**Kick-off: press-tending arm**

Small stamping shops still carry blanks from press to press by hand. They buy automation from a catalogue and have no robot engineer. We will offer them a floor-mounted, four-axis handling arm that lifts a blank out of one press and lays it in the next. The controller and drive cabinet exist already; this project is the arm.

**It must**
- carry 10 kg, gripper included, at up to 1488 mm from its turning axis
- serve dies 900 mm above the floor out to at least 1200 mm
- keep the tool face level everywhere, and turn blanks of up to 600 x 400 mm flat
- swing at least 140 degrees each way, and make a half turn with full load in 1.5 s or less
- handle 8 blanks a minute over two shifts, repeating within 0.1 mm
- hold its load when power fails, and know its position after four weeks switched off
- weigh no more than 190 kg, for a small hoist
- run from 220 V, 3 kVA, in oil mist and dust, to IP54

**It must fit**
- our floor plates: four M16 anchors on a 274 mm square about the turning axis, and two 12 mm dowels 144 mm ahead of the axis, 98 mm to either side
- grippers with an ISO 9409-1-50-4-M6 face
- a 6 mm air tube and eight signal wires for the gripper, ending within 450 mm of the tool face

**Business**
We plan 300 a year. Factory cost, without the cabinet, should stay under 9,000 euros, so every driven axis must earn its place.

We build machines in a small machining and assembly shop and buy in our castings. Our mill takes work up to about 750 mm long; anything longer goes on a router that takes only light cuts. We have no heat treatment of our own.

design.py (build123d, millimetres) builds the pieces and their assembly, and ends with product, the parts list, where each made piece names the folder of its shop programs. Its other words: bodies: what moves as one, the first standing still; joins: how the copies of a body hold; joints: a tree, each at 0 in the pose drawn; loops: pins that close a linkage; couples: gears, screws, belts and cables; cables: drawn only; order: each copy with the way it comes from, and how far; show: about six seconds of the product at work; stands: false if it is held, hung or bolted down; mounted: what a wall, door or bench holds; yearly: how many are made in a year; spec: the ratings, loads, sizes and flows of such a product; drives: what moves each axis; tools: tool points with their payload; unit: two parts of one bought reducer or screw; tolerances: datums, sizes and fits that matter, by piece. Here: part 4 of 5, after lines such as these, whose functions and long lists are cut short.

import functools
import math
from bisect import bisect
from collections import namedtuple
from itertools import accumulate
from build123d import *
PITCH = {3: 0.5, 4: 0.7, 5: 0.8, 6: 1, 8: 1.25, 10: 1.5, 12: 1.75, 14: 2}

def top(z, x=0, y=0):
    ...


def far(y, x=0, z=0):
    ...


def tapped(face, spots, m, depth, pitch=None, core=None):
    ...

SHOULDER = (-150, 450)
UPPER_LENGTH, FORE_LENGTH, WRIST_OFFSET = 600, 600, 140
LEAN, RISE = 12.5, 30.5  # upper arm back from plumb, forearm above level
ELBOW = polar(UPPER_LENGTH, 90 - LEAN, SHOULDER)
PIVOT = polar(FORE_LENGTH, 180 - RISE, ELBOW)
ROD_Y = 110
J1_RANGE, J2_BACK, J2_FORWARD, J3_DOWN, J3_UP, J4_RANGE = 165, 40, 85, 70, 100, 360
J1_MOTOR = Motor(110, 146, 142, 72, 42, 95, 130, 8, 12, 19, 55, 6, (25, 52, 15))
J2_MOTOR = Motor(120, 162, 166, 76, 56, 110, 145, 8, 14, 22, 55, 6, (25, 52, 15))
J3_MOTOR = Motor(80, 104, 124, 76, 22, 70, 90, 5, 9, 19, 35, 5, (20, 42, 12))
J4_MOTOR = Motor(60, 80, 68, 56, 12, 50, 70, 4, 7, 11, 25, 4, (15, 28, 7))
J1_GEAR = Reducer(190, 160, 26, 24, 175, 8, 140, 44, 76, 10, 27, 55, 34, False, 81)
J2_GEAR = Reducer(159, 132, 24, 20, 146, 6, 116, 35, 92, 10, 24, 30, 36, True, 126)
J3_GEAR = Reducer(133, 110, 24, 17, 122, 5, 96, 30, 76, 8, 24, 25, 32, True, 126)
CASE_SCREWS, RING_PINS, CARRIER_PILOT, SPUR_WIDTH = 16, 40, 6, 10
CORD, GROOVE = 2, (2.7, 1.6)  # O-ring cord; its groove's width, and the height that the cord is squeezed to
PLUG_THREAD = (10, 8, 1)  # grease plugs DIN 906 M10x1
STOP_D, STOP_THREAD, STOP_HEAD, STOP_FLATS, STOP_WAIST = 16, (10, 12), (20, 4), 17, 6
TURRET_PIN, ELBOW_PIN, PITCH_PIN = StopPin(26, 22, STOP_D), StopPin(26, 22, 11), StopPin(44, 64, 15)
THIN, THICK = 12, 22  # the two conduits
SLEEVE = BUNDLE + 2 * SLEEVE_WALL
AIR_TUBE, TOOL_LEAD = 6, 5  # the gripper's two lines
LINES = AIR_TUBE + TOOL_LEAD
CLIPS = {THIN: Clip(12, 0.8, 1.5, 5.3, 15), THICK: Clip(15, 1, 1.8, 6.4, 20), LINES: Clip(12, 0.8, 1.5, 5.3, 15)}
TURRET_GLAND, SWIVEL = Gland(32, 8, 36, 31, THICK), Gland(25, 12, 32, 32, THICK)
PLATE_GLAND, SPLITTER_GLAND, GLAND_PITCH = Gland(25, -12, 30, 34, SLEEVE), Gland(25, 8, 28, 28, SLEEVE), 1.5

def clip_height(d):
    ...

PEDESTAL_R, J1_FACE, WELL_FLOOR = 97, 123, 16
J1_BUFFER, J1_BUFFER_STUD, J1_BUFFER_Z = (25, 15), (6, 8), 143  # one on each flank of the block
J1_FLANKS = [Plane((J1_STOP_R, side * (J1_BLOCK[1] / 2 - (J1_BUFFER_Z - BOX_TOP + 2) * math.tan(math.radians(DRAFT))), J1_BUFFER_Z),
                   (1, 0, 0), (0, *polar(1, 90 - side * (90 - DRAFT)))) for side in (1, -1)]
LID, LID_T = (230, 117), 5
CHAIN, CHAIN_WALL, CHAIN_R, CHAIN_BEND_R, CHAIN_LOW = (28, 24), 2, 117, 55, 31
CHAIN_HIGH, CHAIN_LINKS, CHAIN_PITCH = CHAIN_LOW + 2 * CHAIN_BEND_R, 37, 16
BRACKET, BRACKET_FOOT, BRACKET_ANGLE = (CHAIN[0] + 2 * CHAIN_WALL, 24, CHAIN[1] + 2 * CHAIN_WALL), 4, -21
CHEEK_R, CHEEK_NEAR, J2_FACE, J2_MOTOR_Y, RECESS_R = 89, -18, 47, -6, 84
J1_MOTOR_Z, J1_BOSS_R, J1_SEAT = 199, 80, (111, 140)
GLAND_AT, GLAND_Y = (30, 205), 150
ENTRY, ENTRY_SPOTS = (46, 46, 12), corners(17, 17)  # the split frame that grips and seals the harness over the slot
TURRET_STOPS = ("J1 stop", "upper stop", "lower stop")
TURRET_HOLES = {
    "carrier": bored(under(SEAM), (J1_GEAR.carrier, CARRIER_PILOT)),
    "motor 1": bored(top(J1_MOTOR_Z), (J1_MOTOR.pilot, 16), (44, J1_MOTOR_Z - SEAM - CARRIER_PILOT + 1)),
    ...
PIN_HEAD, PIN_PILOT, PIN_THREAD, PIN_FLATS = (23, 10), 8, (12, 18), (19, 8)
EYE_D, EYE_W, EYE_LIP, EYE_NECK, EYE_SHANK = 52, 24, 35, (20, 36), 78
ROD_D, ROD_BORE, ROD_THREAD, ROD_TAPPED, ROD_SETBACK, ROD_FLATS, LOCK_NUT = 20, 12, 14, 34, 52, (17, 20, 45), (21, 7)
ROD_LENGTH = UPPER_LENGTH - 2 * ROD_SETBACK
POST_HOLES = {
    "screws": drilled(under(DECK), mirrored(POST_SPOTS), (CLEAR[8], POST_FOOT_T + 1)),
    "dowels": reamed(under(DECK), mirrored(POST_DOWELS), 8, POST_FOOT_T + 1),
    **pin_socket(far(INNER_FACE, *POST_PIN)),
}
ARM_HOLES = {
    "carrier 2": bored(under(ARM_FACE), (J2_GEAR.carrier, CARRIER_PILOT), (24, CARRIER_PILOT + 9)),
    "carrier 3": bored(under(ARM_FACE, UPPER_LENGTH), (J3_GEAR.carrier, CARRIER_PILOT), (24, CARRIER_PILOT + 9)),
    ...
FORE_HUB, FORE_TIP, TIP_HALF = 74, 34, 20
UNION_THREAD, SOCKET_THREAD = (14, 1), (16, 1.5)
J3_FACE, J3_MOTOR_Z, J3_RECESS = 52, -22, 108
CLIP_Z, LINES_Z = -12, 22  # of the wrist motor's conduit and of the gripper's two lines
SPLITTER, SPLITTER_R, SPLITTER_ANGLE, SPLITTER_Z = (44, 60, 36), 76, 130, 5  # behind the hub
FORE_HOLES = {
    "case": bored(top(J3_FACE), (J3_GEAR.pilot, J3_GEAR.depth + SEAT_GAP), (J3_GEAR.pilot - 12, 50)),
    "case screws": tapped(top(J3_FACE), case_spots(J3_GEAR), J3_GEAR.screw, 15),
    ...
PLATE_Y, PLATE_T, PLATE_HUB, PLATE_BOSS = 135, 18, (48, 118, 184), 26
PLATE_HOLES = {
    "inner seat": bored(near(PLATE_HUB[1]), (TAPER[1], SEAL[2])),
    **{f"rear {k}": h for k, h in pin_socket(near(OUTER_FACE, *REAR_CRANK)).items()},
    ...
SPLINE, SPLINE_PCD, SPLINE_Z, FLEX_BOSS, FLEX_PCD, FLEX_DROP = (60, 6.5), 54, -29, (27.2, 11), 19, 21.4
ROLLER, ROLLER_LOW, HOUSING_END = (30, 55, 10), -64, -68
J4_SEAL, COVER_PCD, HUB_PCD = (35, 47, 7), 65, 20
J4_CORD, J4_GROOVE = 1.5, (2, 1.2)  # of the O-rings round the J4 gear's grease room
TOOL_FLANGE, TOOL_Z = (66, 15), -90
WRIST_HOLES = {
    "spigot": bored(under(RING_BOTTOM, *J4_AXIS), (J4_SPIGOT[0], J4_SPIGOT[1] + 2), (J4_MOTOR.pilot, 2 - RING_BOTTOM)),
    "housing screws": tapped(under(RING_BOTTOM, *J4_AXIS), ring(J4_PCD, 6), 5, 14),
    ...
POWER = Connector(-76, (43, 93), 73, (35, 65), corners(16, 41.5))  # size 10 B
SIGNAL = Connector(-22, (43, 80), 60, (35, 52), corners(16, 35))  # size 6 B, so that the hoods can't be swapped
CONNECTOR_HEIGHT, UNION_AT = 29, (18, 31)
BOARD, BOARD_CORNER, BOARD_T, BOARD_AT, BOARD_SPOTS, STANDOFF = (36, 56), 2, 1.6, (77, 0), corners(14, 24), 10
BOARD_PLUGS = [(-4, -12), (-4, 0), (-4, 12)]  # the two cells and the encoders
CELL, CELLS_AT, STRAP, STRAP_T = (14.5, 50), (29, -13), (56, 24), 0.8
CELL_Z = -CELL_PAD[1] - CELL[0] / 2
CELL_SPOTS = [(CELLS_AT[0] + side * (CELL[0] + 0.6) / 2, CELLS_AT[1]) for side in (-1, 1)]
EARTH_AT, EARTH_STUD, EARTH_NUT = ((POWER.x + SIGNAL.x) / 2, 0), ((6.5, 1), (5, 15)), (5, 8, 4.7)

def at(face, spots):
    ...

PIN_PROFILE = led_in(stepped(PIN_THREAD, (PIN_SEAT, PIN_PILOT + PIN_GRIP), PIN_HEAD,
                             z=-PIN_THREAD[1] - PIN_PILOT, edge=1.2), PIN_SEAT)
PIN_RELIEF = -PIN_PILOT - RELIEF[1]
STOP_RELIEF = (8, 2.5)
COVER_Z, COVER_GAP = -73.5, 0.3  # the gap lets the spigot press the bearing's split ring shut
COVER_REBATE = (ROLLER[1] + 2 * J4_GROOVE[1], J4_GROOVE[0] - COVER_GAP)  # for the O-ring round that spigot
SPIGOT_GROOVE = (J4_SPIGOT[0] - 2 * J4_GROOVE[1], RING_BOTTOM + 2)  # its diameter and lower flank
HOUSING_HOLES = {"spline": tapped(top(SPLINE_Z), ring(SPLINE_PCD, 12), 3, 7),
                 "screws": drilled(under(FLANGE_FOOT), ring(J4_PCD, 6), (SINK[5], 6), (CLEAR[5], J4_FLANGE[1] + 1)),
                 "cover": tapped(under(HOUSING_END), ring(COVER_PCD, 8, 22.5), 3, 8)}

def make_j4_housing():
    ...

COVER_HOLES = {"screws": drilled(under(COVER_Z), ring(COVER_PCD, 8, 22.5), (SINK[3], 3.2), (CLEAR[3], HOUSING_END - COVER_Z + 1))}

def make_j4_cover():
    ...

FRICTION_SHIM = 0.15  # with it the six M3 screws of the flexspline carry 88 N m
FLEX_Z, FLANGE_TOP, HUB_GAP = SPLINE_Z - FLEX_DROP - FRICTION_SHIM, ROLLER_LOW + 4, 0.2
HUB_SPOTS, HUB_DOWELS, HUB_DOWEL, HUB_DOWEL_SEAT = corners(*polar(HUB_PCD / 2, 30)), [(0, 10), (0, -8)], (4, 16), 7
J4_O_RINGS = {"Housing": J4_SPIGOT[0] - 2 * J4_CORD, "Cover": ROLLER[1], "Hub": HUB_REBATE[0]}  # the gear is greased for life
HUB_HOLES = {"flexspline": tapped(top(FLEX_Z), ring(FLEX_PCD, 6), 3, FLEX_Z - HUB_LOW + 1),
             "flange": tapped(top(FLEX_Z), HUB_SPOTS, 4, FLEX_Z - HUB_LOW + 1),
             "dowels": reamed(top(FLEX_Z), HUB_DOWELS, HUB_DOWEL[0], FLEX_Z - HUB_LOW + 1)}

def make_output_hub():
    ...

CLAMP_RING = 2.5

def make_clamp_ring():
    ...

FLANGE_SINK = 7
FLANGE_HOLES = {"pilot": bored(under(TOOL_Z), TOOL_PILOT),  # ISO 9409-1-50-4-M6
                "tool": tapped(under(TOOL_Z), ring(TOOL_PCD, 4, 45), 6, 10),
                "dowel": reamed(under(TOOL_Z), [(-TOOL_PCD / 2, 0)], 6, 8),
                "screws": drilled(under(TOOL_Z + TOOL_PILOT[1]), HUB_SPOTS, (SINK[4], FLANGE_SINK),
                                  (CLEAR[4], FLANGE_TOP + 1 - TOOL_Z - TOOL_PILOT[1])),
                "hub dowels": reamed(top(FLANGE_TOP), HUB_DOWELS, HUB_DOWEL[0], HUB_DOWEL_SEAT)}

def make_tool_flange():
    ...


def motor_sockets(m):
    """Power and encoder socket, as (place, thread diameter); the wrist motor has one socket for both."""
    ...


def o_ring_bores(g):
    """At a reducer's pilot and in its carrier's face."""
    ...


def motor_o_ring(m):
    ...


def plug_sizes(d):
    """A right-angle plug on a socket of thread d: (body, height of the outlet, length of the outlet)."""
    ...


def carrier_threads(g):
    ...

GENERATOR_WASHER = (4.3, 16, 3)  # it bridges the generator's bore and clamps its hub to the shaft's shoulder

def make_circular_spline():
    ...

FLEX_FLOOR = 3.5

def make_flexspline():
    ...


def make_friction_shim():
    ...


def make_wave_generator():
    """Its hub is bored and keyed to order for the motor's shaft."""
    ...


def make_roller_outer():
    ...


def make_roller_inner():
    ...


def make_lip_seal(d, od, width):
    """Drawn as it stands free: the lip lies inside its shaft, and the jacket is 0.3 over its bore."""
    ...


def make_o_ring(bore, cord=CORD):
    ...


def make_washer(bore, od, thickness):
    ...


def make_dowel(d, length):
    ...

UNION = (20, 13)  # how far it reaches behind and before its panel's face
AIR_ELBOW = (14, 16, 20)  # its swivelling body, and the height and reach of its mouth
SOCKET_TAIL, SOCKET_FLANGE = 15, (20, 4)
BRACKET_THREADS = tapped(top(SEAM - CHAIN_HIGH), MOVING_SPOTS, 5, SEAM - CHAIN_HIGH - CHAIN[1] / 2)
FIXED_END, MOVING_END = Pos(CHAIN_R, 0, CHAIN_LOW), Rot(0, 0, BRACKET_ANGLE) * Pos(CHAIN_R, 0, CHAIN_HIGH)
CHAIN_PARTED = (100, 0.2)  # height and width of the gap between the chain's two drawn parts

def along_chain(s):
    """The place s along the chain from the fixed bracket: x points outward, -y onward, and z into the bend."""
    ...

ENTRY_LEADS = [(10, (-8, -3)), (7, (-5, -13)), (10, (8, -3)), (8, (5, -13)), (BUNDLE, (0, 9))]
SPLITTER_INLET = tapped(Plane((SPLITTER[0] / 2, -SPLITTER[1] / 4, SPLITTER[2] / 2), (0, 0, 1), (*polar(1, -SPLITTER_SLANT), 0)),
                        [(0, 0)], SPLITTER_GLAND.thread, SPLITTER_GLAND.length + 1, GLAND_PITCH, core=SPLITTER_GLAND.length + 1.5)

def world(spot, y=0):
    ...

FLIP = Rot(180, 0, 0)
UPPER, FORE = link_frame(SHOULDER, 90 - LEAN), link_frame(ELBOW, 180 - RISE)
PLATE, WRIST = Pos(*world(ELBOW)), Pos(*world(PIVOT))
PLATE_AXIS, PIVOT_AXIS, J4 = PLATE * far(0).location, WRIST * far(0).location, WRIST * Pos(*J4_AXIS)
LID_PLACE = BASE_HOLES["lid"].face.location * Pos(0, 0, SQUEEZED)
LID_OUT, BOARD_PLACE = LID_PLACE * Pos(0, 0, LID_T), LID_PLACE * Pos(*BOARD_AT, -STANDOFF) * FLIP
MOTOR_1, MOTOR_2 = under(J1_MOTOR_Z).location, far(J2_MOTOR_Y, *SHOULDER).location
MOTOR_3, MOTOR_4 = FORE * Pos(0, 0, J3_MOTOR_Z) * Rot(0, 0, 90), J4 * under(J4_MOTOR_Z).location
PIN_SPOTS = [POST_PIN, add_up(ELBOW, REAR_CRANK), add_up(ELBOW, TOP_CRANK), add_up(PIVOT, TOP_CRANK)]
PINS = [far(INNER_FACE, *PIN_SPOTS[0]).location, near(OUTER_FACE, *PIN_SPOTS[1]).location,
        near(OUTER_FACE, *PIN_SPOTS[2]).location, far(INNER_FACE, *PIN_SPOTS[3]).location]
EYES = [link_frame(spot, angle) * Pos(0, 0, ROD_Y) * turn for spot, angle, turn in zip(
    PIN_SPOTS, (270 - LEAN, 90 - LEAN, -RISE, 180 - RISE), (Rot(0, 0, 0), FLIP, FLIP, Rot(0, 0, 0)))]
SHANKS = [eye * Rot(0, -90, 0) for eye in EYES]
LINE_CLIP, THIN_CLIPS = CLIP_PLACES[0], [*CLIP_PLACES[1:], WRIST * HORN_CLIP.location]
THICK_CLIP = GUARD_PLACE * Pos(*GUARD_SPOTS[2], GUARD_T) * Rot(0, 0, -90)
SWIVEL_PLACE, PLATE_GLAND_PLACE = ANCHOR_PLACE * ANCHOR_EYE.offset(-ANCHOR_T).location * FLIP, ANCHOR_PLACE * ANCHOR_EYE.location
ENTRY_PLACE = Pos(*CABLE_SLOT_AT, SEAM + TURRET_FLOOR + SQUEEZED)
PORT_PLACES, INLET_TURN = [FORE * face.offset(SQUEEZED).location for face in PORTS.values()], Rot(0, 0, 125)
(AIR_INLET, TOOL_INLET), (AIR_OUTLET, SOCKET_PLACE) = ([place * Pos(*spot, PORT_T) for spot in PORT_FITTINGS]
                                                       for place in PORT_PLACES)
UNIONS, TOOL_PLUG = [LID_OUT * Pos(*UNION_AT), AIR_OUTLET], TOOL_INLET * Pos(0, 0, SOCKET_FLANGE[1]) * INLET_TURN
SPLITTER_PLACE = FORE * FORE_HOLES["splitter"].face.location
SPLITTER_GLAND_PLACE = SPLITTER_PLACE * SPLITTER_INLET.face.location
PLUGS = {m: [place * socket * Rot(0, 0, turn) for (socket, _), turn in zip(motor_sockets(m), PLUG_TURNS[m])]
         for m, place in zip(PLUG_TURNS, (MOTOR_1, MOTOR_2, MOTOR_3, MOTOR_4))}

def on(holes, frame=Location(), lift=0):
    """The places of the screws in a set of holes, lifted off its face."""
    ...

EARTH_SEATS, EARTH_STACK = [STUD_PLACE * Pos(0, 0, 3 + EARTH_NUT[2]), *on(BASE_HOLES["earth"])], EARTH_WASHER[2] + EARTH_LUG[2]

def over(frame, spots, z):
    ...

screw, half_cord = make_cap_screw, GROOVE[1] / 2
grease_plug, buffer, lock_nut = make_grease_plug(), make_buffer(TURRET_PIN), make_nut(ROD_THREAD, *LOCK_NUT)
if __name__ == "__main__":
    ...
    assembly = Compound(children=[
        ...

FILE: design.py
        *[place * Pos(0, 0, ROD_SETBACK - LOCK_NUT[1]) * lock_nut for place in SHANKS[1::2]],  # Left hand nut
        J4 * make_j4_housing(),  # J4 housing-1
        J4 * Pos(0, 0, SPIGOT_GROOVE[1] + J4_GROOVE[0] / 2) * make_o_ring(J4_O_RINGS["Housing"], J4_CORD),  # Housing O-ring-1
        J4 * Pos(0, 0, HOUSING_END + COVER_REBATE[1] / 2) * make_o_ring(J4_O_RINGS["Cover"], J4_CORD),  # Cover O-ring-1
        J4 * Pos(0, 0, FLANGE_TOP + J4_GROOVE[1] / 2) * make_o_ring(J4_O_RINGS["Hub"], J4_CORD),  # Hub O-ring-1
        *[place * make_dowel(*HUB_DOWEL) for place in over(J4, HUB_DOWELS, FLANGE_TOP - HUB_DOWEL_SEAT)],  # Hub dowel
        *[place * screw(5, 16) for place in on(HOUSING_HOLES["screws"], J4, -6)],  # Housing screw
        J4 * Pos(0, 0, SPLINE_Z) * make_circular_spline(),  # Circular spline-1
        *[place * screw(3, 12) for place in on(HOUSING_HOLES["spline"], J4, SPLINE[1])],  # Spline screw
        J4 * Pos(0, 0, SPLINE_Z) * make_flexspline(),  # Flexspline-1
        J4 * Pos(0, 0, SPLINE_Z) * make_wave_generator(),  # Wave generator-1
        J4 * Pos(0, 0, SPLINE_Z) * FLIP * make_washer(*GENERATOR_WASHER),  # Generator washer-1
        J4 * Pos(0, 0, SPLINE_Z - GENERATOR_WASHER[2]) * FLIP * screw(4, 12),  # Generator screw-1
        J4 * Pos(0, 0, FLEX_Z) * make_friction_shim(),  # Friction shim-1
        J4 * Pos(0, 0, FLEX_Z + FRICTION_SHIM + FLEX_FLOOR) * make_clamp_ring(),  # Clamp ring-1
        *[place * screw(3, 12) for place in on(HUB_HOLES["flexspline"], J4, FRICTION_SHIM + FLEX_FLOOR + CLAMP_RING)],  # Flexspline screw
        J4 * make_output_hub(),  # Output hub-1
        J4 * Pos(0, 0, ROLLER_LOW) * make_roller_outer(),  # Roller bearing outer-1
        J4 * Pos(0, 0, ROLLER_LOW) * make_roller_inner(),  # Roller bearing inner-1
        J4 * make_j4_cover(),  # J4 cover-1
        *[place * screw(3, 8) for place in on(COVER_HOLES["screws"], J4, -3.2)],  # Cover screw
        J4 * Pos(0, 0, COVER_Z) * make_lip_seal(*J4_SEAL),  # J4 seal-1
        J4 * make_tool_flange(),  # Tool flange-1
        *[place * screw(4, 25) for place in on(FLANGE_HOLES["screws"], J4, -FLANGE_SINK)],  # Flange screw
    ])


# ---- The product

def copies(name, count=1):
    return [f"{name}-{k + 1}" for k in range(count)]


def threads(holes, start=0):
    return [{"male": False, "d": holes.steps[0][0], "pitch": holes.pitch, "from": list((place * Pos(0, 0, -start)).position),
             "to": list((place * Pos(0, 0, -holes.steps[0][1])).position)}
            for place in at(holes.face, holes.spots)]


def thread(male, d, pitch, z0, z1):
    return {"male": male, "d": d, "pitch": pitch, "from": [0, 0, z0], "to": [0, 0, z1]}


def made(name, material, finish, **more):
    return {name: {"folder": name.lower().replace(" ", "_"), "material": material, "finish": finish, **more}}


def bought(name, finish, material, grams, **more):
    return {"bought": name, "finish": finish, "material": material, "grams": grams, **more}


def cap_screws(sizes):
    return {name: {"bought": f"ISO4762 {size}", "finish": "blackened steel"} for name, size in sizes.items()}


ORANGE, STEEL, BLACK_STEEL = "#e46c26 paint", "bright steel", "blackened steel"
PLUG_AMPS = {8: 1.5, 12: 2, 15: 14, 16: 8, 23: 30}
LONG_STACK, SHORT_STACK = (0.24, 0.42, 0.19, 0.11), (0.39, 0.25, 0.2, 0.12)


def motor_pieces(axis, m, rating, finish, kg, shares=LONG_STACK):
    """The parts of one servo motor, with its O-ring and its plugs."""
    def grams(share):
        return round(1000 * kg * share)

    name, sockets = f"AC servo motor {rating}, 3000 rpm, with oil seal, 24 V brake and multi-turn encoder", motor_sockets(m)
    frame, stator, rotor, brake = shares
    parts = {
        "motor": bought(name, finish, "aluminium", grams(frame),
                        threads=[{"male": True, "d": d, "pitch": 1, "from": list((place * Pos(0, 0, 1)).position),
                                  "to": list((place * Pos(0, 0, 8)).position)} for place, d in sockets]),
        "stator": bought(name, "copper", "electrical steel, copper", grams(stator)),
        "rotor": bought(name, STEEL, "steel, magnets", grams(rotor),
                        threads=threads(tapped(top(m.shaft_length), [(0, 0)], m.end_screw, 3 * m.end_screw))),
        "brake": bought(name, BLACK_STEEL, "steel", grams(brake)),
        "encoder": bought(name, "green plastic", "aluminium, FR4", grams(0.01)),
        "motor bearing": bought(name, STEEL, "bearing steel", grams(0.015)),
        "motor seal": bought(name, "black rubber", "rubber NBR", m.bearing[0] / 5),
        "motor O-ring": {"bought": f"ORING {motor_o_ring(m)}x{CORD}", "material": "rubber NBR"}}
    for use, (_, d) in zip(("power", "encoder"), sockets):
        parts[f"{use} plug"] = bought(f"keyed plug M{d}, {PLUG_AMPS[d]} A, for servo "
                                      + ("power, brake and encoder" if m is J4_MOTOR else use) + ", right-angled",
                                      "#b8babc paint" if m in (J1_MOTOR, J3_MOTOR) else "black plastic",
                                      "zinc", 3 * d, threads=[thread(False, d, 1, 1, 8)])
    return {f"{axis} {part}": entry for part, entry in parts.items()}


def reducer_pieces(axis, g, rated, kg):
    """The parts of one cycloidal reducer, and the O-rings round its grease room."""
    def grams(share):
        return round(1000 * kg * share)

    name = f"two-stage cycloidal reducer {g.od} mm, {g.ratio} to 1, {rated} N m, with main bearings, seal and input gear"
    parts = {
        "reducer case": bought(name, "#9a9c9e paint", "alloy steel", grams(0.34)),
        "reducer carrier": bought(name, "grey steel", "alloy steel", grams(0.35), threads=threads(carrier_threads(g))),
        "cycloid disc": bought(name, STEEL, "bearing steel", grams(0.06)),
        "crankshaft": bought(name, STEEL, "bearing steel", grams(0.025)),
        "inner main bearing": bought(name, STEEL, "bearing steel", grams(0.04)),
        "outer main bearing": bought(name, STEEL, "bearing steel", grams(0.04)),
        "reducer seal": bought(name, "black rubber", "rubber NBR", grams(0.005)),
        "input gear": bought(name, STEEL, "case-hardening steel", grams(0.03)),
        **{f"{place} O-ring": {"bought": f"ORING {bore:g}x{CORD}", "material": "rubber NBR"}
           for place, bore in zip(("case", "carrier"), o_ring_bores(g))}}
    return {f"{axis} {part}": entry for part, entry in parts.items()}


def planned(seat, *sets):
    """The threads under pin seats of that depth."""
    return [entry for holes in sets for entry in threads(holes, seat)]


def stop_piece(name, p):
    return made(name, "alloy steel 42CrMo4", ORANGE,
                threads=[thread(True, STOP_THREAD[0], PITCH[STOP_THREAD[0]], -p.seat - STOP_RELIEF[1], -p.seat - STOP_THREAD[1])])


def gland_piece(name, g, grams):
    return bought(f"{name} M{g.thread} x {GLAND_PITCH} for {g.grip} mm, with seals, IP66", "black plastic", "PA6", grams,
                  threads=[thread(g.length > 0, g.thread, GLAND_PITCH, 0, -g.length)])


def eye_thread():
    return [{"male": True, "d": ROD_THREAD, "pitch": PITCH[ROD_THREAD], "from": [-EYE_NECK[1] - 4, 0, 0], "to": [-EYE_SHANK, 0, 0]}]


WAVE_SET = "strain wave reducer, cup component set 17, 80 to 1, 22 N m, keyed bore 11"
TAPER_NAME, ROLLER_NAME = "taper roller bearing 32005, 25 x 47 x 15", "crossed roller bearing 30 x 55 x 10, split outer ring, 8.36 kN"
EYE_BEARING_NAME = "double-row deep groove ball bearing 4203-2RS, 17 x 40 x 16, static rating 9.5 kN"
POWER_NAME = "heavy-duty modular connector size 10 B, keyed, 500 V, 6 x 40 A + 6 x 16 A + 8 x 10 A + earth, bulkhead housing and hood"
SIGNAL_NAME = "heavy-duty modular connector size 6 B, keyed, 2 x 17 poles, 160 V 10 A, bulkhead housing and hood"
CHAIN_NAME = (f"circular cable chain, {CHAIN[0]} x {CHAIN[1]} inside, bend radius {CHAIN_BEND_R}, "
              f"{CHAIN_LINKS} links of {CHAIN_PITCH}, with two end brackets and tie combs")
PIECES = {
    **made("Base", "cast iron", ORANGE), **made("Forearm", "aluminium A356", ORANGE),
    **made("Turret", "ductile iron", ORANGE, threads=planned(TURRET_PIN.seat, *[TURRET_HOLES[name] for name in TURRET_STOPS])),
    **made("Upper arm", "ductile iron", ORANGE, threads=planned(ELBOW_PIN.seat, ARM_HOLES["J3 stop"])),
    **made("Rod post", "ductile iron", ORANGE, threads=planned(PIN_PILOT, POST_HOLES["thread"])),
    **made("Elbow plate", "aluminium A356", ORANGE, threads=planned(PITCH_PIN.seat, PLATE_HOLES["pitch stop"])
           + planned(PIN_PILOT, PLATE_HOLES["rear thread"], PLATE_HOLES["front thread"])),
    **made("Wrist", "aluminium A356", ORANGE, threads=planned(PIN_PILOT, WRIST_HOLES["thread"])),
    **made("Levelling rod", "structural steel S355", ORANGE,
           threads=[thread(False, ROD_THREAD, 2, 0, ROD_TAPPED),
                    thread(False, ROD_THREAD, 2, ROD_LENGTH, ROD_LENGTH - ROD_TAPPED)]),
    **made("Right hand eye", "steel C45", ORANGE, threads=eye_thread()),

    **made("Left hand eye", "steel C45", ORANGE, threads=eye_thread()),
    **made("Rod pin", "alloy steel 42CrMo4", ORANGE,
           threads=[thread(True, PIN_THREAD[0], PITCH[PIN_THREAD[0]], PIN_RELIEF, PIN_PROFILE[0][1])]),
    **made("Pin spacer", "steel C45", BLACK_STEEL),
    **stop_piece("Stop pin", TURRET_PIN), **stop_piece("Elbow stop pin", ELBOW_PIN), **stop_piece("Pitch stop pin", PITCH_PIN),
    **made("Elbow journal", "alloy steel 42CrMo4", BLACK_STEEL), **made("Wrist shaft", "alloy steel 42CrMo4", BLACK_STEEL),
    **made("Seal spacer", "alloy steel 42CrMo4", BLACK_STEEL),
    **made("End washer", "steel C45", BLACK_STEEL), **made("Bearing cap", "aluminium 6061-T6", ORANGE),
    **made("J4 housing", "aluminium 7075-T6", "#34373a paint"), **made("J4 cover", "aluminium 7075-T6", "#26282a paint"),
    **made("Output hub", "alloy steel 42CrMo4", BLACK_STEEL), **made("Clamp ring", "steel C45", BLACK_STEEL),
    **made("Tool flange", "steel C45", "#4a4d50 paint"),
    **made("Connector lid", "mild steel S235", ORANGE), **made("Hatch lid", "mild steel S235", ORANGE),
    **made("Conduit guard", "mild steel S235", ORANGE), **made("Outlet plate", "mild steel S235", ORANGE),
    **made("Conduit bracket", "mild steel S235", ORANGE), **made("Port gasket", "rubber NBR", "black rubber"),
    **made("Cell strap", "galvanised steel DX51D", "zinc steel"), **made("Lid gasket", "rubber NBR", "black rubber"),
    **made("Battery board", "FR4", "green plastic"),
    **motor_pieces("J1", J1_MOTOR, "110 frame, 220 V 1.5 kW, 4.8 N m", "#3c3e40 paint", 6.5),
    **motor_pieces("J2", J2_MOTOR, "120 frame, 220 V 1.8 kW, 5.7 N m", "#6f7274 paint", 9.5),
    **motor_pieces("J3", J3_MOTOR, "80 frame, 220 V 750 W, 2.4 N m", "#858587 paint", 3.6),
    **motor_pieces("J4", J4_MOTOR, "60 frame, 220 V 200 W, 0.64 N m", "#45484b paint", 1, SHORT_STACK),
    **reducer_pieces("J1", J1_GEAR, 600, 11), **reducer_pieces("J2", J2_GEAR, 412, 6.3), **reducer_pieces("J3", J3_GEAR, 245, 3.8),
    "Circular spline": bought(WAVE_SET, "grey steel", "cast iron", 75), "Flexspline": bought(WAVE_SET, STEEL, "alloy steel", 30),
    "Wave generator": bought(WAVE_SET, STEEL, "bearing steel", 45),
    "Roller bearing outer": bought(ROLLER_NAME, STEEL, "bearing steel", 71),
    "Roller bearing inner": bought(ROLLER_NAME, STEEL, "bearing steel", 49),
    "Taper cup": bought(TAPER_NAME, STEEL, "bearing steel", 36), "Taper cone": bought(TAPER_NAME, STEEL, "bearing steel", 74),
    "Eye bearing outer": bought(EYE_BEARING_NAME, STEEL, "bearing steel", 62),
    "Eye bearing inner": bought(EYE_BEARING_NAME, STEEL, "bearing steel", 28),
    "Pivot seal": bought("rotary shaft seal 30 x 47 x 7, type A, nbr", "black rubber", "rubber", 15),
    "J4 seal": bought("rotary shaft seal 35 x 47 x 7, type A, nbr", "black rubber", "rubber", 11),
    "Seam seal": bought("axial face seal 283 x 3.6 x 6.8, nbr", "black rubber", "rubber NBR", 20),
    "Bearing circlip": bought("bore circlip DIN 472 47 x 1.75", BLACK_STEEL, "spring steel", 7, flexible=True),
    "Journal shim": bought("shim ring 10 x 16 x 0.5, steel, DIN 988", STEEL, "steel", 0.5),
    "Cap shim": bought("shim ring 37 x 47 x 0.5, steel, DIN 988", STEEL, "steel", 2.5),
    "Friction shim": bought("diamond-coated friction shim 0.15 for the flexspline of a size 17 set", "grey steel", "steel", 0.5),
    "Circlip": bought("bore circlip DIN 472 40 x 1.75", BLACK_STEEL, "spring steel", 5, flexible=True),
    "Stop buffer": bought("polyurethane buffer sleeve 32 x 16.2 x 22, 90 Shore A", "#e46c26 plastic", "TPU", 16),
    "Pitch stop buffer": bought("polyurethane buffer sleeve 32 x 16.2 x 64, 90 Shore A", "#e46c26 plastic", "TPU", 46),
    "J1 buffer": bought("polyurethane stop buffer 25 x 15, 90 Shore A, stud M6 x 8", "#e46c26 plastic", "TPU", 14,
                        threads=[thread(True, J1_BUFFER_STUD[0], PITCH[J1_BUFFER_STUD[0]], 0, -J1_BUFFER_STUD[1])]),
    **{f"{name} O-ring": {"bought": f"ORING {bore:g}x{J4_CORD}", "material": "rubber NBR"} for name, bore in J4_O_RINGS.items()},
    "Grease plug": bought("taper screw plug DIN906 M10x1, steel, hexagon socket 5", "zinc steel", "steel",
                          4, threads=[thread(True, 10, 1, 0, -PLUG_THREAD[1])]),
    "Connector": bought(POWER_NAME, "#b4b6b8 paint", "aluminium", 230),
    "Connector hood": bought(POWER_NAME, "#c4c6c8 paint", "aluminium", 240),
    "Connector gasket": bought("flange gasket for a size 10 B bulkhead housing, nbr", "black rubber", "rubber NBR", 3),
    "Signal connector": bought(SIGNAL_NAME, "#b4b6b8 paint", "aluminium", 180),
    "Signal hood": bought(SIGNAL_NAME, "#c4c6c8 paint", "aluminium", 190),
    "Signal gasket": bought("flange gasket for a size 6 B bulkhead housing, nbr", "black rubber", "rubber NBR", 2),
    **{f"Air {kind}": bought(f"push-in bulkhead {kind} M14 x 1 for 6 mm air tube, with O-ring, 10 bar", "nickel", "brass", grams,
                             threads=[thread(True, *UNION_THREAD, 0, 8 - UNION[0])])
       for kind, grams in (("union", 24), ("elbow", 36))},
    "Tool inlet": bought("screw-in panel plug M12 A-coded, 8 poles, M16 x 1.5, with O-ring and potted leads, 30 V 2 A",
                         "nickel", "brass", 23, threads=[thread(True, *SOCKET_THREAD, 0, -SOCKET_TAIL),
                                                         thread(True, 12, 1, SOCKET_FLANGE[1] + 1, SOCKET_FLANGE[1] + 8)]),
    "Tool plug": bought("keyed cable socket M12 A-coded, 8 poles, 2 A, right-angled, IP67", "black plastic", "zinc", 36,
                        threads=[thread(False, 12, 1, 1, 8)]),
    "Tool socket": bought("screw-in socket M12 A-coded, 8 poles, M16 x 1.5, with O-ring and potted leads, 30 V 2 A", "nickel", "brass", 21,
                          threads=[thread(True, *SOCKET_THREAD, 0, -SOCKET_TAIL)]),
    "Fixed chain bracket": bought(CHAIN_NAME, "zinc steel", "steel", 55),
    "Moving chain bracket": bought(CHAIN_NAME, "zinc steel", "steel", 75, threads=threads(BRACKET_THREADS)),
    "Lower chain run": bought(CHAIN_NAME, "black plastic", "PA6-GF30", 75),
    "Upper chain run": bought(CHAIN_NAME, "black plastic", "PA6-GF30", 60),
    "Bracket seal": bought("self-centring bonded sealing washer for M5, 9 x 1, nbr on steel", "black rubber", "rubber NBR", 0.3),
    "Cable entry": bought("split cable entry frame 46 x 46 with slit grommets, strain relief, IP54", "black plastic", "PA6", 25),
    "Entry gasket": bought("flange gasket for the cable entry frame, nbr", "black rubber", "rubber NBR", 2),
    "Conduit splitter": bought("harness branch block with an M25 inlet and sealed outlets for a 12 mm conduit and four leads, IP65",
                               "black plastic", "PA6", 60, threads=threads(SPLITTER_INLET)),
    "Conduit gland": gland_piece("conduit gland", TURRET_GLAND, 25),
    "Conduit swivel": gland_piece("swivelling conduit gland", SWIVEL, 24),
    "Sleeve gland": gland_piece("cable gland with bend relief and female thread", PLATE_GLAND, 20),
    "Splitter gland": gland_piece("cable gland with bend relief", SPLITTER_GLAND, 16),
    "Line clip": bought("cable clamp 11 mm with a long foot for M5, rubber-lined", "zinc steel", "zinc steel", 8),
    "Thin clip": bought("conduit clamp 12 mm with a long foot for M5, rubber-lined", "zinc steel", "zinc steel", 8),
    "Thick clip": bought("conduit clamp 22 mm with a long foot for M6, rubber-lined", "zinc steel", "zinc steel", 15),
    "Cell": bought("lithium cell ER14505, 3.6 V 2.6 Ah, with lead and keyed plug", "#6a3fa0 plastic", "lithium cell", 19),
    "Cell pad": bought("self-adhesive foam pad 28 x 50 x 3", "black rubber", "foam", 0.5),
    "Standoff": bought("male-female hexagon standoff M3 x 10 + 5, brass", "brass", "brass", 2,
                       threads=[thread(True, 3, 0.5, 0, -LID_T), thread(False, 3, 0.5, STANDOFF, STANDOFF - 6)]),
    "Earth lug": bought("ring terminal M5, 2.5 mm2", "tin", "copper", 0.6),
    "Earth washer": bought("toothed lock washer M5, DIN 6798 A, 5.3 x 10 x 0.6", "zinc steel", "spring steel", 0.3),
    "Earth stud": bought("weld stud M5 x 16, ISO 13918 PT, steel 4.8, copper plated", "copper plated steel", "mild steel S235", 2.1,
                         threads=[thread(True, 5, PITCH[5], 2, 16)]),
    "Earth nut": {"bought": "ISO4032 M5"},
    "Generator washer": bought("end washer 4.3 x 16 x 3", BLACK_STEEL, "steel", 4.4),
    "Post dowel": {"bought": "ISO2338 8x24"},
    "Carrier dowel": bought("small-head diamond locating pin, hardened steel, shank 8 p6 x 8, head 5.94 x 8 with lands 1 wide",
                            "ground steel", "hardened steel, 60 HRC", 4.1),
    "Hub dowel": bought("hardened dowel pin 4 m6 x 16, steel, ISO 8734", "ground steel", "hardened steel, 60 HRC", 1.6),
    "Right hand nut": {"bought": "ISO4035 M14", "finish": ORANGE},
    "Left hand nut": bought("thin nut ISO 4035, M14 left-hand", ORANGE, "steel", 13,
                            threads=[thread(False, ROD_THREAD, 2, 0, LOCK_NUT[1])]),
    "Lid screw": {"bought": "ISO7380 M5x12"}, "Hatch screw": {"bought": "ISO7380 M5x10", "finish": ORANGE},
    "End screw": {"bought": "ISO10642 M8x20"},
    **cap_screws({
        "Connector screw": "M4x10", "Earth screw": "M5x8", "Board screw": "M3x6", "Strap screw": "M3x5",
        "Entry screw": "M4x25", "Fixed bracket screw": "M5x12", "Moving bracket screw": "M5x20",
        "Outlet screw": "M5x16", "Conduit bracket screw": "M5x10", "Post screw": "M8x30", "Guard screw": "M6x12",
        "Splitter screw": "M4x12", "Thin clip screw": "M5x10", "Thick clip screw": "M6x12",
        "Housing screw": "M5x16", "Spline screw": "M3x12",
        "Generator screw": "M4x12", "Flexspline screw": "M3x12", "Cover screw": "M3x8", "Flange screw": "M4x25",
        "J1 gear screw": "M6x60", "J1 case screw": "M8x40", "J1 carrier screw": "M10x35", "J1 motor screw": "M8x25",
        "J2 gear screw": "M6x45", "J2 case screw": "M6x30", "J2 carrier screw": "M10x50", "J2 motor screw": "M8x25",
        "J3 gear screw": "M5x80", "J3 case screw": "M5x30", "J3 carrier screw": "M8x35",
        "J3 motor screw": "M5x20", "J4 motor screw": "M4x16"}),
    "Cap screw": {"bought": "ISO4762 M4x12", "finish": ORANGE},
}


def motor_unit(axis):
    return [f"{axis} {part}-1" for part in ("motor", "stator", "brake", "encoder", "motor seal")] + copies(f"{axis} motor bearing", 2)


def plugs(axis):
    return [f"{axis} power plug-1"] + ([] if axis == "J4" else [f"{axis} encoder plug-1"])


def motor_side(axis):
    return motor_unit(axis) + plugs(axis) + copies(f"{axis} motor screw", 4) + [f"{axis} motor O-ring-1"]


def case_unit(axis):
    return [f"{axis} {part}-1" for part in ("reducer case", "inner main bearing", "outer main bearing", "reducer seal")]


def carrier_unit(axis):
    return [f"{axis} reducer carrier-1", *copies(f"{axis} cycloid disc", 2), *copies(f"{axis} crankshaft", 3)]


def case_side(axis):
    return case_unit(axis) + copies(f"{axis} case screw", CASE_SCREWS) + [f"{axis} case O-ring-1"]


def carrier_side(axis):
    return carrier_unit(axis) + copies(f"{axis} carrier screw", 9) + [f"{axis} carrier O-ring-1"]


def pin_set(k):
    return [f"{name}-{k}" for name in ("Rod pin", "Pin spacer", "Eye bearing inner")]


def rod_set(k):
    return [f"{name}-{k}" for name in ("Levelling rod", "Right hand eye", "Left hand eye", "Right hand nut", "Left hand nut")] + [
        f"{name}-{n}" for name in ("Eye bearing outer", "Circlip") for n in (2 * k - 1, 2 * k)]


def numbered(name, *numbers):
    return [f"{name}-{n}" for n in numbers]


BODIES = {
    "base": ["Base-1"],
    "turret": ["Turret-1", "Hatch lid-1", *copies("Hatch screw", 4), "Cable entry-1", "Entry gasket-1",
               *copies("Entry screw", 4), "Moving chain bracket-1", "Upper chain run-1",
               *copies("Bracket seal", 2), *copies("Moving bracket screw", 2),
               "Conduit gland-1", "Rod post-1", *copies("Post screw", 4), "Carrier dowel-1",
               *copies("Post dowel", 2), *copies("Stop buffer", 2), *copies("Stop pin", 3), *numbered("Grease plug", 2, 3),
               *carrier_side("J1"), *motor_side("J1"), *case_side("J2"),
               *motor_side("J2"), *pin_set(1)],
    "upper arm": ["Upper arm-1", "Conduit guard-1", *copies("Guard screw", 2), "Thick clip-1", "Thick clip screw-1",
                  "Stop buffer-3", "Elbow stop pin-1", "Grease plug-4", *numbered("Carrier dowel", 2, 3), *carrier_side("J2"),
                  *carrier_side("J3"), "Elbow journal-1", *copies("Taper cone", 2),
                  "Journal shim-1", "End washer-1", "End screw-1"],
    "forearm": ["Forearm-1", "Conduit splitter-1", "Splitter gland-1", *copies("Splitter screw", 2), *copies("Thin clip", 2),
                "Line clip-1", *numbered("Thin clip screw", 1, 2, 4), *numbered("Grease plug", 5, 6), *case_side("J3"),
                *copies("Port gasket", 2), *copies("Outlet plate", 2), *copies("Outlet screw", 4),
                "Air elbow-1", "Tool inlet-1", "Tool plug-1", "Air union-2", "Tool socket-1",
                *motor_side("J3"), "Wrist shaft-1", "Seal spacer-1", *numbered("Taper cone", 3, 4), "End washer-2", "End screw-2"],
    "plate": ["Elbow plate-1", *copies("Bearing circlip", 2), *copies("Taper cup", 2), "Pivot seal-1", "Bearing cap-1",
              *copies("Cap screw", 4), "Conduit bracket-1", *copies("Conduit bracket screw", 2), "Conduit swivel-1",
              "Sleeve gland-1", "Pitch stop buffer-1", "Pitch stop pin-1", *pin_set(2), *pin_set(3)],
    "rear rod": rod_set(1),
    "top rod": rod_set(2),
    "wrist": ["Wrist-1", *numbered("Taper cup", 3, 4), *numbered("Pivot seal", 2, 3), *copies("Cap shim", 2),
              *numbered("Bearing cap", 2, 3), *copies("Cap screw", 12)[4:], *pin_set(4), *motor_side("J4"), "J4 housing-1",
              *copies("Housing screw", 6), "Circular spline-1", *copies("Spline screw", 12), "Roller bearing outer-1",
              "J4 cover-1", *copies("Cover screw", 8), "J4 seal-1", "Housing O-ring-1", "Cover O-ring-1",
              "Thin clip-3", "Thin clip screw-3"],
    "flange": ["Tool flange-1", *copies("Flange screw", 4), "Output hub-1", "Roller bearing inner-1", "Friction shim-1",
               "Flexspline-1", "Clamp ring-1", *copies("Flexspline screw", 6), *copies("Hub dowel", 2), "Hub O-ring-1"],
    **{f"{axis} rotor": [f"{axis} {part}-1" for part in ("rotor", "input gear", "gear screw")] for axis in ("J1", "J2", "J3")},
    "J4 rotor": ["J4 rotor-1", "Wave generator-1", "Generator washer-1", "Generator screw-1"],
}

PLUMB, ACROSS = [0, 0, 1], [0, -1, 0]  # a positive turn about ACROSS tips a link forward
TOOL_POINT = [PIVOT[0] - WRIST_OFFSET, 0, PIVOT[1] + TOOL_Z]
OFF_SQUARE = LEAN - RISE  # how far the forearm is turned down from square to the upper arm


def hinge(name, parent, child, spot, axis, **more):
    return {"name": name, "type": "hinge", "on": parent, "moves": child, "at": spot, "axis": axis, **more}


# J2 and J3 are limited together: the controller keeps the forearm between 35 degrees up and 90 down, and the plate's buffer
# stops it 2.5 degrees further, before the top rod folds flat or meets the upper arm. J3 reaches its upper end with the upper arm
# forward and its lower end with the upper arm back, so no one setting of J2 frees its whole range; "after" gives only one
JOINTS = [
    hinge("J1", "base", "turret", [0, 0, J1_FACE], PLUMB, range=[-J1_RANGE, J1_RANGE]),
    hinge("J2", "turret", "upper arm", world(SHOULDER, J2_FACE), ACROSS,
          range=[LEAN - J2_BACK, LEAN + J2_FORWARD], after={"J3": 23}),
    hinge("J3", "upper arm", "forearm", world(ELBOW, J3_FACE), ACROSS,
          range=[-J3_UP - OFF_SQUARE, J3_DOWN - OFF_SQUARE], after={"J2": 65}),
    hinge("plate pivot", "upper arm", "plate", world(ELBOW, PLATE_Y), ACROSS),
    hinge("rear rod pivot", "turret", "rear rod", world(PIN_SPOTS[0], ROD_Y), ACROSS),
    hinge("wrist pivot", "forearm", "wrist", world(PIVOT), ACROSS),
    hinge("top rod pivot", "plate", "top rod", world(PIN_SPOTS[2], ROD_Y), ACROSS),
    hinge("J4", "wrist", "flange", TOOL_POINT, PLUMB, range=[-J4_RANGE, J4_RANGE]),
    hinge("J1 rotor", "turret", "J1 rotor", [0, 0, J1_MOTOR_Z], PLUMB),
    hinge("J2 rotor", "turret", "J2 rotor", world(SHOULDER, J2_MOTOR_Y), ACROSS),
    hinge("J3 rotor", "forearm", "J3 rotor", world(ELBOW, J3_MOTOR_Z), ACROSS),
    hinge("J4 rotor", "wrist", "J4 rotor", list(MOTOR_4.position), PLUMB),
]


def stop(body, frame, spot, way):
    """A point on a cable's way and its direction there, both given in frame."""
    start = (frame * Pos(*spot)).position
    return [body, [round(v, 1) for v in start],
            [round(v, 3) for v in ((frame * Pos(*spot) * Pos(*way)).position - start).normalized()]]


def run(body, frame, *stops):
    return [stop(body, frame, spot, way) for spot, way in stops]


def into_plug(body, m, k):
    _, high, reach = plug_sizes(motor_sockets(m)[k][1])
    return run(body, PLUGS[m][k], ((reach, 0, high), (-1, 0, 0)))


def cable(d, through, finish="black rubber"):
    return {"d": d, "finish": finish, "through": through}


WORLD = Location()


def in_chain(out, up):
    """Through the chain from bracket to bracket; out and up: the place in the lower run."""
    places = [along_chain(CHAIN_LINKS * CHAIN_PITCH * k / 16) for k in range(17)]
    return [stop("turret" if place.position.Z > CHAIN_PARTED[0] else "base", place, (out, 0, up), (0, -1, 0)) for place in places]


def trunk(d, start, bow, out, up, lead):
    """From the lid in a slack bow through the box, along the chain, and up to a lead's place in the cable entry."""
    return cable(d, run("base", LID_OUT, (start, (0, 0, -1))) + run("base", WORLD, *bow)
                 + run("base", FIXED_END, ((out, BRACKET[1] / 2, up), (0, -1, 0))) + in_chain(out, up)
                 + run("turret", MOVING_END, ((out, BRACKET[1] / 2, -up), (0, 1, 0.2)))
                 + run("turret", ENTRY_PLACE, ((*lead, 0), (0, 0, 1))))


def from_entry(k, *stops):
    return run("turret", ENTRY_PLACE, ((*ENTRY_LEADS[k][1], ENTRY[2]), (0, 0, 1))) + run("turret", WORLD, *stops)


def motor_lead(k, m, socket, *stops):
    return cable(ENTRY_LEADS[k][0], from_entry(k, *stops) + into_plug("turret", m, socket))


def in_beam(d, side, start, end, tail):
    """Through the hollow forearm, from a fitting on the first plate to its fellow on the second."""
    x0, x1 = ((FORE.inverse() * place).position.X for place in (start, end))
    return cable(d, run("forearm", start, ((0, 0, -tail), (0, 0, -1)))
                 + run("forearm", FORE, ((x0 + 28, 5 * side, -7), (1, 0.2 * side, 0)), ((300, 12 * side, -12), (1, 0, -0.06)),
                       ((x1 - 26, 5 * side, -17), (1, -0.2 * side, 0)))
                 + run("forearm", end, ((0, 0, -tail), (0, 0, 1))))


def through_clip(body, place, d, way, aside=0):
    """Both rims of a clip."""
    return run(body, place, *[((aside - CLIPS[d].reach, k * way * CLIPS[d].width / 2, clip_height(d)), (0, way, 0))
                              for k in (-1, 1)])


def in_gland(body, place, g, way):
    """From a gland's middle out to its mouth (way 1), or in again (-1)."""
    return run(body, place, *[((0, 0, z), (0, 0, way)) for z in (g.height / 2, g.height)[::way]])


def from_splitter(x):
    return run("forearm", SPLITTER_PLACE, ((x, -SPLITTER[1] / 2, SPLITTER[2] / 2), (0, -1, 0)))


def over_hub(z):
    """From the splitter's front over the forearm's hub."""
    return (run("forearm", SPLITTER_PLACE, ((-SPLITTER[0] / 2, z - SPLITTER_Z, 9), (-1, 0, 0)))
            + run("forearm", FORE, ((20, FORE_HUB + 16, z), (1, -0.15, 0))))


def tool_line(d, aside, bend, place, reach, high):
    """From the splitter through its clip to the mouth of a fitting on the first plate."""
    return cable(d, over_hub(LINES_Z - 2 * aside) + through_clip("forearm", LINE_CLIP, LINES, -1, aside)
                 + run("forearm", FORE, bend) + run("forearm", place, ((reach, 0, high), (-1, 0, 0))))


# Supply: all rails but the backup rail come from the cabinet (3 kVA), which also holds the four servo drives, the braking resistor and the
# two-channel stop circuit; the stop button takes the drives' torque off and drops the brake rail.
#   Motor rail, 3 x 0-220 V from each drive: J1 7.5 A (22 A peak) and J2 9 A (27) on 40 A contacts and 2.5 mm2, J3 4 A (12) and
#   J4 1.5 A (4.5) on 16 A contacts and 1 mm2. Each drive's current limit is set to its reducer's peak torque.
#   Brake rail, 24 V 2.4 A, one output of each drive: J1 0.8 A, J2 0.8, J3 0.45, J4 0.3.
#   Earth: 2.5 mm2 to the stud on the lid, on to the lug in the base, and in each power lead to its motor and casting.
#   Encoder rail, 5 V 0.15 A and an RS-485 pair from each drive's encoder input.
#   Backup rail, 3.6 V 0.4 mA from the two cells through the battery board.
#   Gripper, 24 V 2 A: eight cores from the cabinet's inputs and outputs to the tool socket, and a 6 mm air tube beside them.
#   The signal connector's poles: four cores and a screen for each encoder, eight for the gripper, two for the backup rail.
# The connector and one trunk carry motors, brakes and earth; the signal connector and the other carry the encoders, the backup
# rail and the gripper's cores. The harness has no plug between lid and motors. In the chain it is loose high-flex cores and
# screened leads, none over 6 mm, which bend at 9 diameters or more; they are tied to both brackets and gripped by the cable
# entry. From there they are sleeved into a power and an encoder lead each for J1 and J2. The rest runs in the thick conduit to
# the elbow plate and in a sleeve to the splitter, sealed by a gland at each end. From there two leads reach J3, the thin
# conduit J4, and the gripper's lead and air tube each their own fitting on the forearm. The arm has no other sensor and
# no fan. The bows in the box let the lid come out 70 mm and swing open like a door, all leads on, to change a cell.
CABLES = [
    trunk(14, (POWER.x, 0, -18), [((248, -20, 50), (-0.1, 1, -0.25)), ((200, 78, 34), (-1, 0, -0.05)),
                                  ((142, 44, 30), (-0.7, -0.7, 0))], 6, -4, (6, -3)),
    trunk(14, (SIGNAL.x, 0, -18), [((262, -58, 84), (-0.1, -1, 0.25)), ((224, -95, 86), (-1, 0, 0)), ((186, -55, 78), (0, 1, -0.2)),
                                   ((186, 14, 62), (0, 1, -0.2)), ((150, 50, 48), (-1, 0, -0.2))], -6, 4, (-6, 3)),
    trunk(AIR_TUBE, (*UNION_AT, -UNION[0]), [((250, -30, 106), (-0.1, -1, 0)), ((212, -92, 106), (-1, 0, 0)),
                                             ((172, -20, 92), (0, 1, -0.3)), ((144, 40, 60), (-1, -0.3, -0.6))], 9, 8, (2, 13)),
    motor_lead(0, J1_MOTOR, 0, ((104, -42, 224), (-0.3, -1, 0)), ((62, -80, 222), (-1, -0.1, 0)), ((32, -86, 256), (0, 0, 1)),
               ((58, -76, 304), (0.55, 0.6, 0.5))),
    motor_lead(1, J1_MOTOR, 1, ((106, -44, 210), (-0.3, -1, 0)), ((58, -92, 208), (-1, -0.2, 0)), ((16, -98, 252), (0, 0, 1)),
               ((36, -84, 336), (0.35, 0.45, 0.8))),
    motor_lead(2, J2_MOTOR, 0, ((122, -42, 222), (-0.15, -1, 0)), ((58, -104, 192), (-1, -0.2, 0)), ((-2, -112, 255), (-0.2, -0.1, 1)),
               ((-34, -124, 345), (-0.45, -0.25, 0.85))),
    motor_lead(3, J2_MOTOR, 1, ((122, -42, 209), (0, -1, 0)), ((84, -104, 212), (-1, -0.4, 0.2)), ((26, -116, 260), (-0.4, -0.2, 0.9)),
               ((-34, -156, 345), (-0.6, -0.45, 0.65))),
    cable(ENTRY_LEADS[4][0], from_entry(4, ((92, 48, 224), (-0.65, 0.75, 0)), ((GLAND_AT[0], GLAND_Y - 24, GLAND_AT[1]), (0, 1, 0)),
                                        ((GLAND_AT[0], GLAND_Y + TURRET_GLAND.height / 2, GLAND_AT[1]), (0, 1, 0)))),
    cable(THICK, in_gland("turret", far(GLAND_Y, *GLAND_AT).location, TURRET_GLAND, 1)
          + run("turret", WORLD, ((-34, 266, 250), (-0.85, 0.1, 0.55)), ((-106, 236, 318), (-0.56, -0.42, 0.72)),
                ((-140, 200, 400), (-0.05, -0.3, 1)))
          + run("upper arm", UPPER, ((130, 22, 158), (1, -0.02, -0.3))) + through_clip("upper arm", THICK_CLIP, THICK, 1)
          + run("upper arm", UPPER, ((377, 25, 146), (1, 0.1, 0.35)), ((460, 33, 184), (1, 0, 0.5)))
          + run("plate", PLATE, ((12, 223, -59), (0.05, 0.25, 1)), ((27, 216, 30), (0.4, -0.45, 0.8)))
          + in_gland("plate", SWIVEL_PLACE, SWIVEL, -1)),
    # The conduit ends in a swivel on the plate. Its leads go on in a polyurethane sleeve, whose bow of 470 mm behind the motor
    # lets the forearm pitch through 130 degrees and bends at R60 or more, 3.3 of its diameters and 10 of the leads'
    cable(SLEEVE, in_gland("plate", PLATE_GLAND_PLACE, PLATE_GLAND, 1)
          + run("plate", PLATE, ((201, 50, 53), (0.8, -0.55, -0.3)), ((261, -5, 8), (0.35, -0.6, -0.7)))
          + run("forearm", FORE, ((-245, 70, -57), (0.3, -0.9, -0.35)), ((-176, 15, -59), (1, -0.15, 0.3)))
          + in_gland("forearm", SPLITTER_GLAND_PLACE, SPLITTER_GLAND, -1)),
    cable(8, from_splitter(4) + into_plug("forearm", J3_MOTOR, 0)),
    cable(5, from_splitter(-12) + run("forearm", FORE, ((-16, 71, -88), (0.4, 0, -1))) + into_plug("forearm", J3_MOTOR, 1)),
    cable(THIN, over_hub(CLIP_Z)
          + through_clip("forearm", THIN_CLIPS[0], THIN, 1) + run("forearm", FORE, ((448, 45, -28), (1, -0.04, 0)))
          + through_clip("forearm", THIN_CLIPS[1], THIN, 1) + run("forearm", FORE, ((534, 44, 51), (0.5, 0, 0.9)))
          + run("wrist", WRIST, ((48, 107, 18), (-0.55, 0.8, 0.2)), ((-1, 148, 32), (-0.9, 0.35, 0.25)),
                ((-62, 141, 48), (-0.8, -0.55, 0.2)))
          + through_clip("wrist", THIN_CLIPS[2], THIN, -1) + into_plug("wrist", J4_MOTOR, 0)),
    # the gripper's tube and lead run side by side in the open, behind that conduit
    tool_line(AIR_TUBE, -TOOL_LEAD / 2, ((143, 54, 44), (0.65, -0.6, 0.5)), AIR_INLET * INLET_TURN, AIR_ELBOW[2], AIR_ELBOW[1]),
    tool_line(TOOL_LEAD, AIR_TUBE / 2, ((158, 58, 44), (0.7, -0.5, 0.55)), TOOL_PLUG, *plug_sizes(12)[:0:-1]),
    in_beam(AIR_TUBE, 1, AIR_INLET, AIR_OUTLET, UNION[0]), in_beam(TOOL_LEAD, -1, TOOL_INLET, SOCKET_PLACE, SOCKET_TAIL),
    cable(3, run("base", BOARD_PLACE, ((*BOARD_PLUGS[2], BOARD_T), (0, 0, 1))) + run("base", LID_PLACE,
            ((CELLS_AT[0], -14, -42), (-1, 0, 0)), ((SIGNAL.x + 10, -16, LID_T - 18), (0, 0, 1))), "red rubber"),
    *[cable(2, run("base", LID_PLACE, ((x, y + CELL[1] / 2, CELL_Z), (0, 1, 0)),
                   ((x + 6, y + CELL[1] / 2 + 11, -24), (0.4, 0, -1)), ((52, 24 - 12 * k, -38 + 6 * k), (1, -0.7, 0)))
            + run("base", BOARD_PLACE, ((*BOARD_PLUGS[k], BOARD_T), (0, 0, -1))), "red rubber")
      for k, (x, y) in enumerate(CELL_SPOTS)],
    cable(3, run("base", EARTH_SEATS[0], ((0, -5.5, 2), (0, -1, 0.3)))
          + run("base", LID_PLACE, ((EARTH_AT[0] - 6, 30, -33), (-0.8, 0, -0.55)), ((POWER.x + 4, 24, LID_T - 18), (0, 0, 1))),
          "green rubber"),
    cable(3, run("base", EARTH_SEATS[0], ((0, 5.5, 2), (0, 1, 0.3)))
          + run("base", WORLD, ((268, -72, 26), (-0.7, -0.7, -0.1)), ((215, -96, 20), (-1, 0, 0)), ((180, -50, 20), (0.3, 1, 0)),
                ((262, 50, 20), (0, 1, 0)), ((215, 98, 20), (-1, 0, 0)), ((136, 56, 25), (-1, -0.1, 0)))
          + run("base", EARTH_SEATS[1], ((4, -4, 2), (-1, 1, -0.3))), "green rubber"),
]


def put(names, way=(0, 0, 1), travel=60, frame=WORLD):
    """Puts the copies in from a direction that is given in frame."""
    return {"put": [names] if isinstance(names, str) else names, "from": stop("", frame, (0, 0, 0), way)[2], "travel": travel}


def group(name, *steps):
    return {"group": name, "steps": list(steps)}


OUT, BACK, FAR, NEAR = (0, 0, 1), (0, 0, -1), (0, 1, 0), (0, -1, 0)


def fit_reducer(axis, way):
    return [put(f"{axis} case O-ring-1", way), put(case_unit(axis) + carrier_unit(axis), way),
            put(copies(f"{axis} case screw", CASE_SCREWS), way), put(f"{axis} carrier O-ring-1", way)]


def fit_motor(axis, place):
    """The input gear is keyed on at the bench, and goes into the reducer with the motor."""
    return [group(f"{axis} drive", put(motor_unit(axis) + [f"{axis} rotor-1"]), put(f"{axis} motor O-ring-1", OUT, 70, place),
                  put(f"{axis} input gear-1", OUT, 70, place), put(f"{axis} gear screw-1", OUT, 90, place)),
            put(f"@{axis} drive", BACK, 130, place), put(copies(f"{axis} motor screw", 4), BACK, 40, place),
            put(plugs(axis), (1, 0, 0), 20, place)]


def build_rod(k):
    ends = [(2 * k - 2, "Right hand"), (2 * k - 1, "Left hand")]
    return group(f"rod {k}", put(f"Levelling rod-{k}"), *[step for n, hand in ends for step in (
        group(f"eye {n + 1}", put(f"{hand} eye-{k}"), put([f"Eye bearing outer-{n + 1}", f"Eye bearing inner-{n + 1}"],
                                                          OUT, 30, EYES[n]), put(f"Circlip-{n + 1}", OUT, 20, EYES[n]),
              put(f"Pin spacer-{n + 1}", BACK, 20, EYES[n]), put(f"{hand} nut-{k}", OUT, 50, SHANKS[n])),
        put(f"@eye {n + 1}", BACK, 40, SHANKS[n]))])


ORDER = [
    put("Base-1"), put("Grease plug-1", FAR, 20), put("Earth washer-2"), put("Earth lug-2"), put("Earth screw-1"),
    put(["Fixed chain bracket-1", "Lower chain run-1", "Upper chain run-1", "Moving chain bracket-1"], OUT, 160),
    put(copies("Fixed bracket screw", 2), OUT, 230, LID_PLACE),
    *[put(f"J1 buffer-{k + 1}", OUT, 20, face.location) for k, face in enumerate(J1_FLANKS)],
    *fit_reducer("J1", OUT), put("Seam seal-1"),
    group("turret", put("Turret-1"), put("Stop pin-1", BACK), put("Carrier dowel-1", BACK)),
    put("@turret"), put(copies("J1 carrier screw", 9)), put("Grease plug-2"),
    put(copies("Bracket seal", 2), OUT, 100), put(copies("Moving bracket screw", 2), OUT, 110),
    *fit_motor("J1", MOTOR_1), put("Entry gasket-1", OUT, 100), put("Cable entry-1", OUT, 100),
    put(copies("Entry screw", 4)), put("Conduit gland-1", FAR),

    put("Grease plug-3", OUT, 20, TURRET_HOLES["vent 2"].face.location),
    *fit_reducer("J2", FAR), put(copies("Stop buffer", 2), FAR), put(numbered("Stop pin", 2, 3), FAR),
    group("upper arm", put("Upper arm-1"), put("Stop buffer-3", NEAR), put("Elbow stop pin-1", NEAR),
          put(numbered("Carrier dowel", 2, 3), NEAR), put("Conduit guard-1", FAR),
          put(copies("Guard screw", 2), FAR), put("Thick clip-1", FAR), put("Thick clip screw-1", FAR)),
    put("@upper arm", FAR), put(copies("J2 carrier screw", 9), FAR), put("Grease plug-4", FAR), *fit_motor("J2", MOTOR_2),
    group("forearm", put("Forearm-1"), *fit_reducer("J3", FAR),
          *[put(f"Grease plug-{5 + k}", OUT, 20, FORE * FORE_HOLES[f"grease {k}"].face.location) for k in (0, 1)]),
    put("@forearm", NEAR), put("Elbow journal-1", FAR), put(copies("J3 carrier screw", 9), FAR), *fit_motor("J3", MOTOR_3),
    group("wrist", put("Wrist-1"),
          group("J4 drive", put(motor_unit("J4") + ["J4 rotor-1"]), put("J4 motor O-ring-1", BACK), put("Wave generator-1", BACK),
                put("Generator washer-1", BACK), put("Generator screw-1", BACK)),
          put("@J4 drive"), put(copies("J4 motor screw", 4)), put(plugs("J4"), (1, 0, 0), 20),
          put("Thin clip-3", OUT, 20), put("Thin clip screw-3", OUT, 20),
          group("J4 gear", put("J4 housing-1"), put("Housing O-ring-1"),
                group("hub", put("Output hub-1"), put("Hub O-ring-1", BACK)), put("@hub", BACK),
                put(["Roller bearing outer-1", "Roller bearing inner-1"], BACK),
                group("J4 cover", put("J4 cover-1"), put("J4 seal-1", BACK), put("Cover O-ring-1")), put("@J4 cover", BACK),
                put(copies("Cover screw", 8), BACK), group("flange", put("Tool flange-1"), put(copies("Hub dowel", 2))),
                put("@flange", BACK), put(copies("Flange screw", 4), BACK),
                put("Friction shim-1"), put("Flexspline-1"), put("Clamp ring-1"), put(copies("Flexspline screw", 6)),
                put("Circular spline-1"), put(copies("Spline screw", 12))),
          put("@J4 gear", BACK), put(copies("Housing screw", 6), BACK)),
    put("@wrist", (-1, 0, 0), 120), put("Wrist shaft-1", NEAR, 110), put("Seal spacer-1", FAR),
    # the seals go back first over the ramps; a stepped drift that lands on the fork's face sets their depth
    put("Pivot seal-2", NEAR, 40), put("Pivot seal-3", FAR, 40),
    put(["Taper cone-3", "Taper cup-3"], NEAR), put(["Taper cone-4", "Taper cup-4"], FAR),
    put("End washer-2", FAR), put("End screw-2", FAR), put("Cap shim-1", NEAR), put("Bearing cap-2", NEAR),
    put(numbered("Cap screw", 5, 6, 7, 8), NEAR), put("Cap shim-2", FAR), put("Bearing cap-3", FAR),
    put(numbered("Cap screw", 9, 10, 11, 12), FAR),
    put(copies("Post dowel", 2)), put("Rod post-1"), put(copies("Post screw", 4)),
    group("plate", put("Elbow plate-1"), put("Bearing circlip-1", NEAR), put("Bearing circlip-2", FAR),
          put(["Taper cup-1", "Taper cone-1"], NEAR), put("Pivot seal-1", NEAR), put("Pitch stop buffer-1", NEAR),
          put("Pitch stop pin-1", NEAR, 80),
          group("bracket", put("Conduit bracket-1"), put("Conduit swivel-1", OUT, 20, SWIVEL_PLACE),
                put("Sleeve gland-1", OUT, 20, PLATE_GLAND_PLACE)),
          put("@bracket", FAR), put(copies("Conduit bracket screw", 2), FAR, 20)),
    put("@plate", FAR, 100), put(["Taper cup-2", "Taper cone-2"], FAR), put("Journal shim-1", FAR), put("End washer-1", FAR),
    put("End screw-1", FAR), put("Bearing cap-1", FAR), put(copies("Cap screw", 4), FAR),
    # each rod comes in from the side and is bolted last, so it can be changed without touching a preloaded bearing
    build_rod(1), put("@rod 1", FAR, 60, UPPER), build_rod(2), put("@rod 2", FAR, 60, FORE),
    *[put(f"Rod pin-{k + 1}", OUT, 50, place) for k, place in enumerate(PINS)],
    put(copies("Port gasket", 2), FAR, 20), put(copies("Outlet plate", 2), FAR, 20), put(copies("Outlet screw", 4), FAR, 20),
    put(["Tool inlet-1", "Air elbow-1", "Air union-2", "Tool socket-1"], FAR, 25), put("Tool plug-1", FAR, 15),
    group("splitter", put("Conduit splitter-1"), put("Splitter gland-1", OUT, 20, SPLITTER_GLAND_PLACE)),
    put("@splitter", OUT, 30, SPLITTER_PLACE), put(copies("Splitter screw", 2), OUT, 50, SPLITTER_PLACE),
    put([*copies("Thin clip", 2), "Line clip-1"], FAR, 30, FORE), put(numbered("Thin clip screw", 1, 2, 4), FAR, 30, FORE),
    put("Hatch lid-1", OUT, 20), put(copies("Hatch screw", 4)),
    group("lid", put("Connector lid-1"), put("Earth stud-1", BACK, 40, LID_PLACE),
          *[put(names, OUT, 40, LID_PLACE)
            for names in (["Connector gasket-1", "Signal gasket-1"], ["Connector-1", "Signal connector-1"],
                          copies("Connector screw", 8), "Air union-1")],
          *[put(names, BACK, 40, LID_PLACE)
            for names in ("Earth nut-1", "Earth washer-1", "Earth lug-1", "Earth nut-2", copies("Standoff", 4), "Battery board-1",
                          copies("Board screw", 4), "Cell pad-1", *copies("Cell", 2))],
          group("strap", put("Cell strap-1"), put("Cell pad-2", OUT, 30, LID_PLACE)), put("@strap", BACK, 40, LID_PLACE),
          put(copies("Strap screw", 2), BACK, 40, LID_PLACE)),
    *[put(names, OUT, 60, LID_PLACE)
      for names in ("Lid gasket-1", "@lid", copies("Lid screw", 6), ["Connector hood-1", "Signal hood-1"])],
]
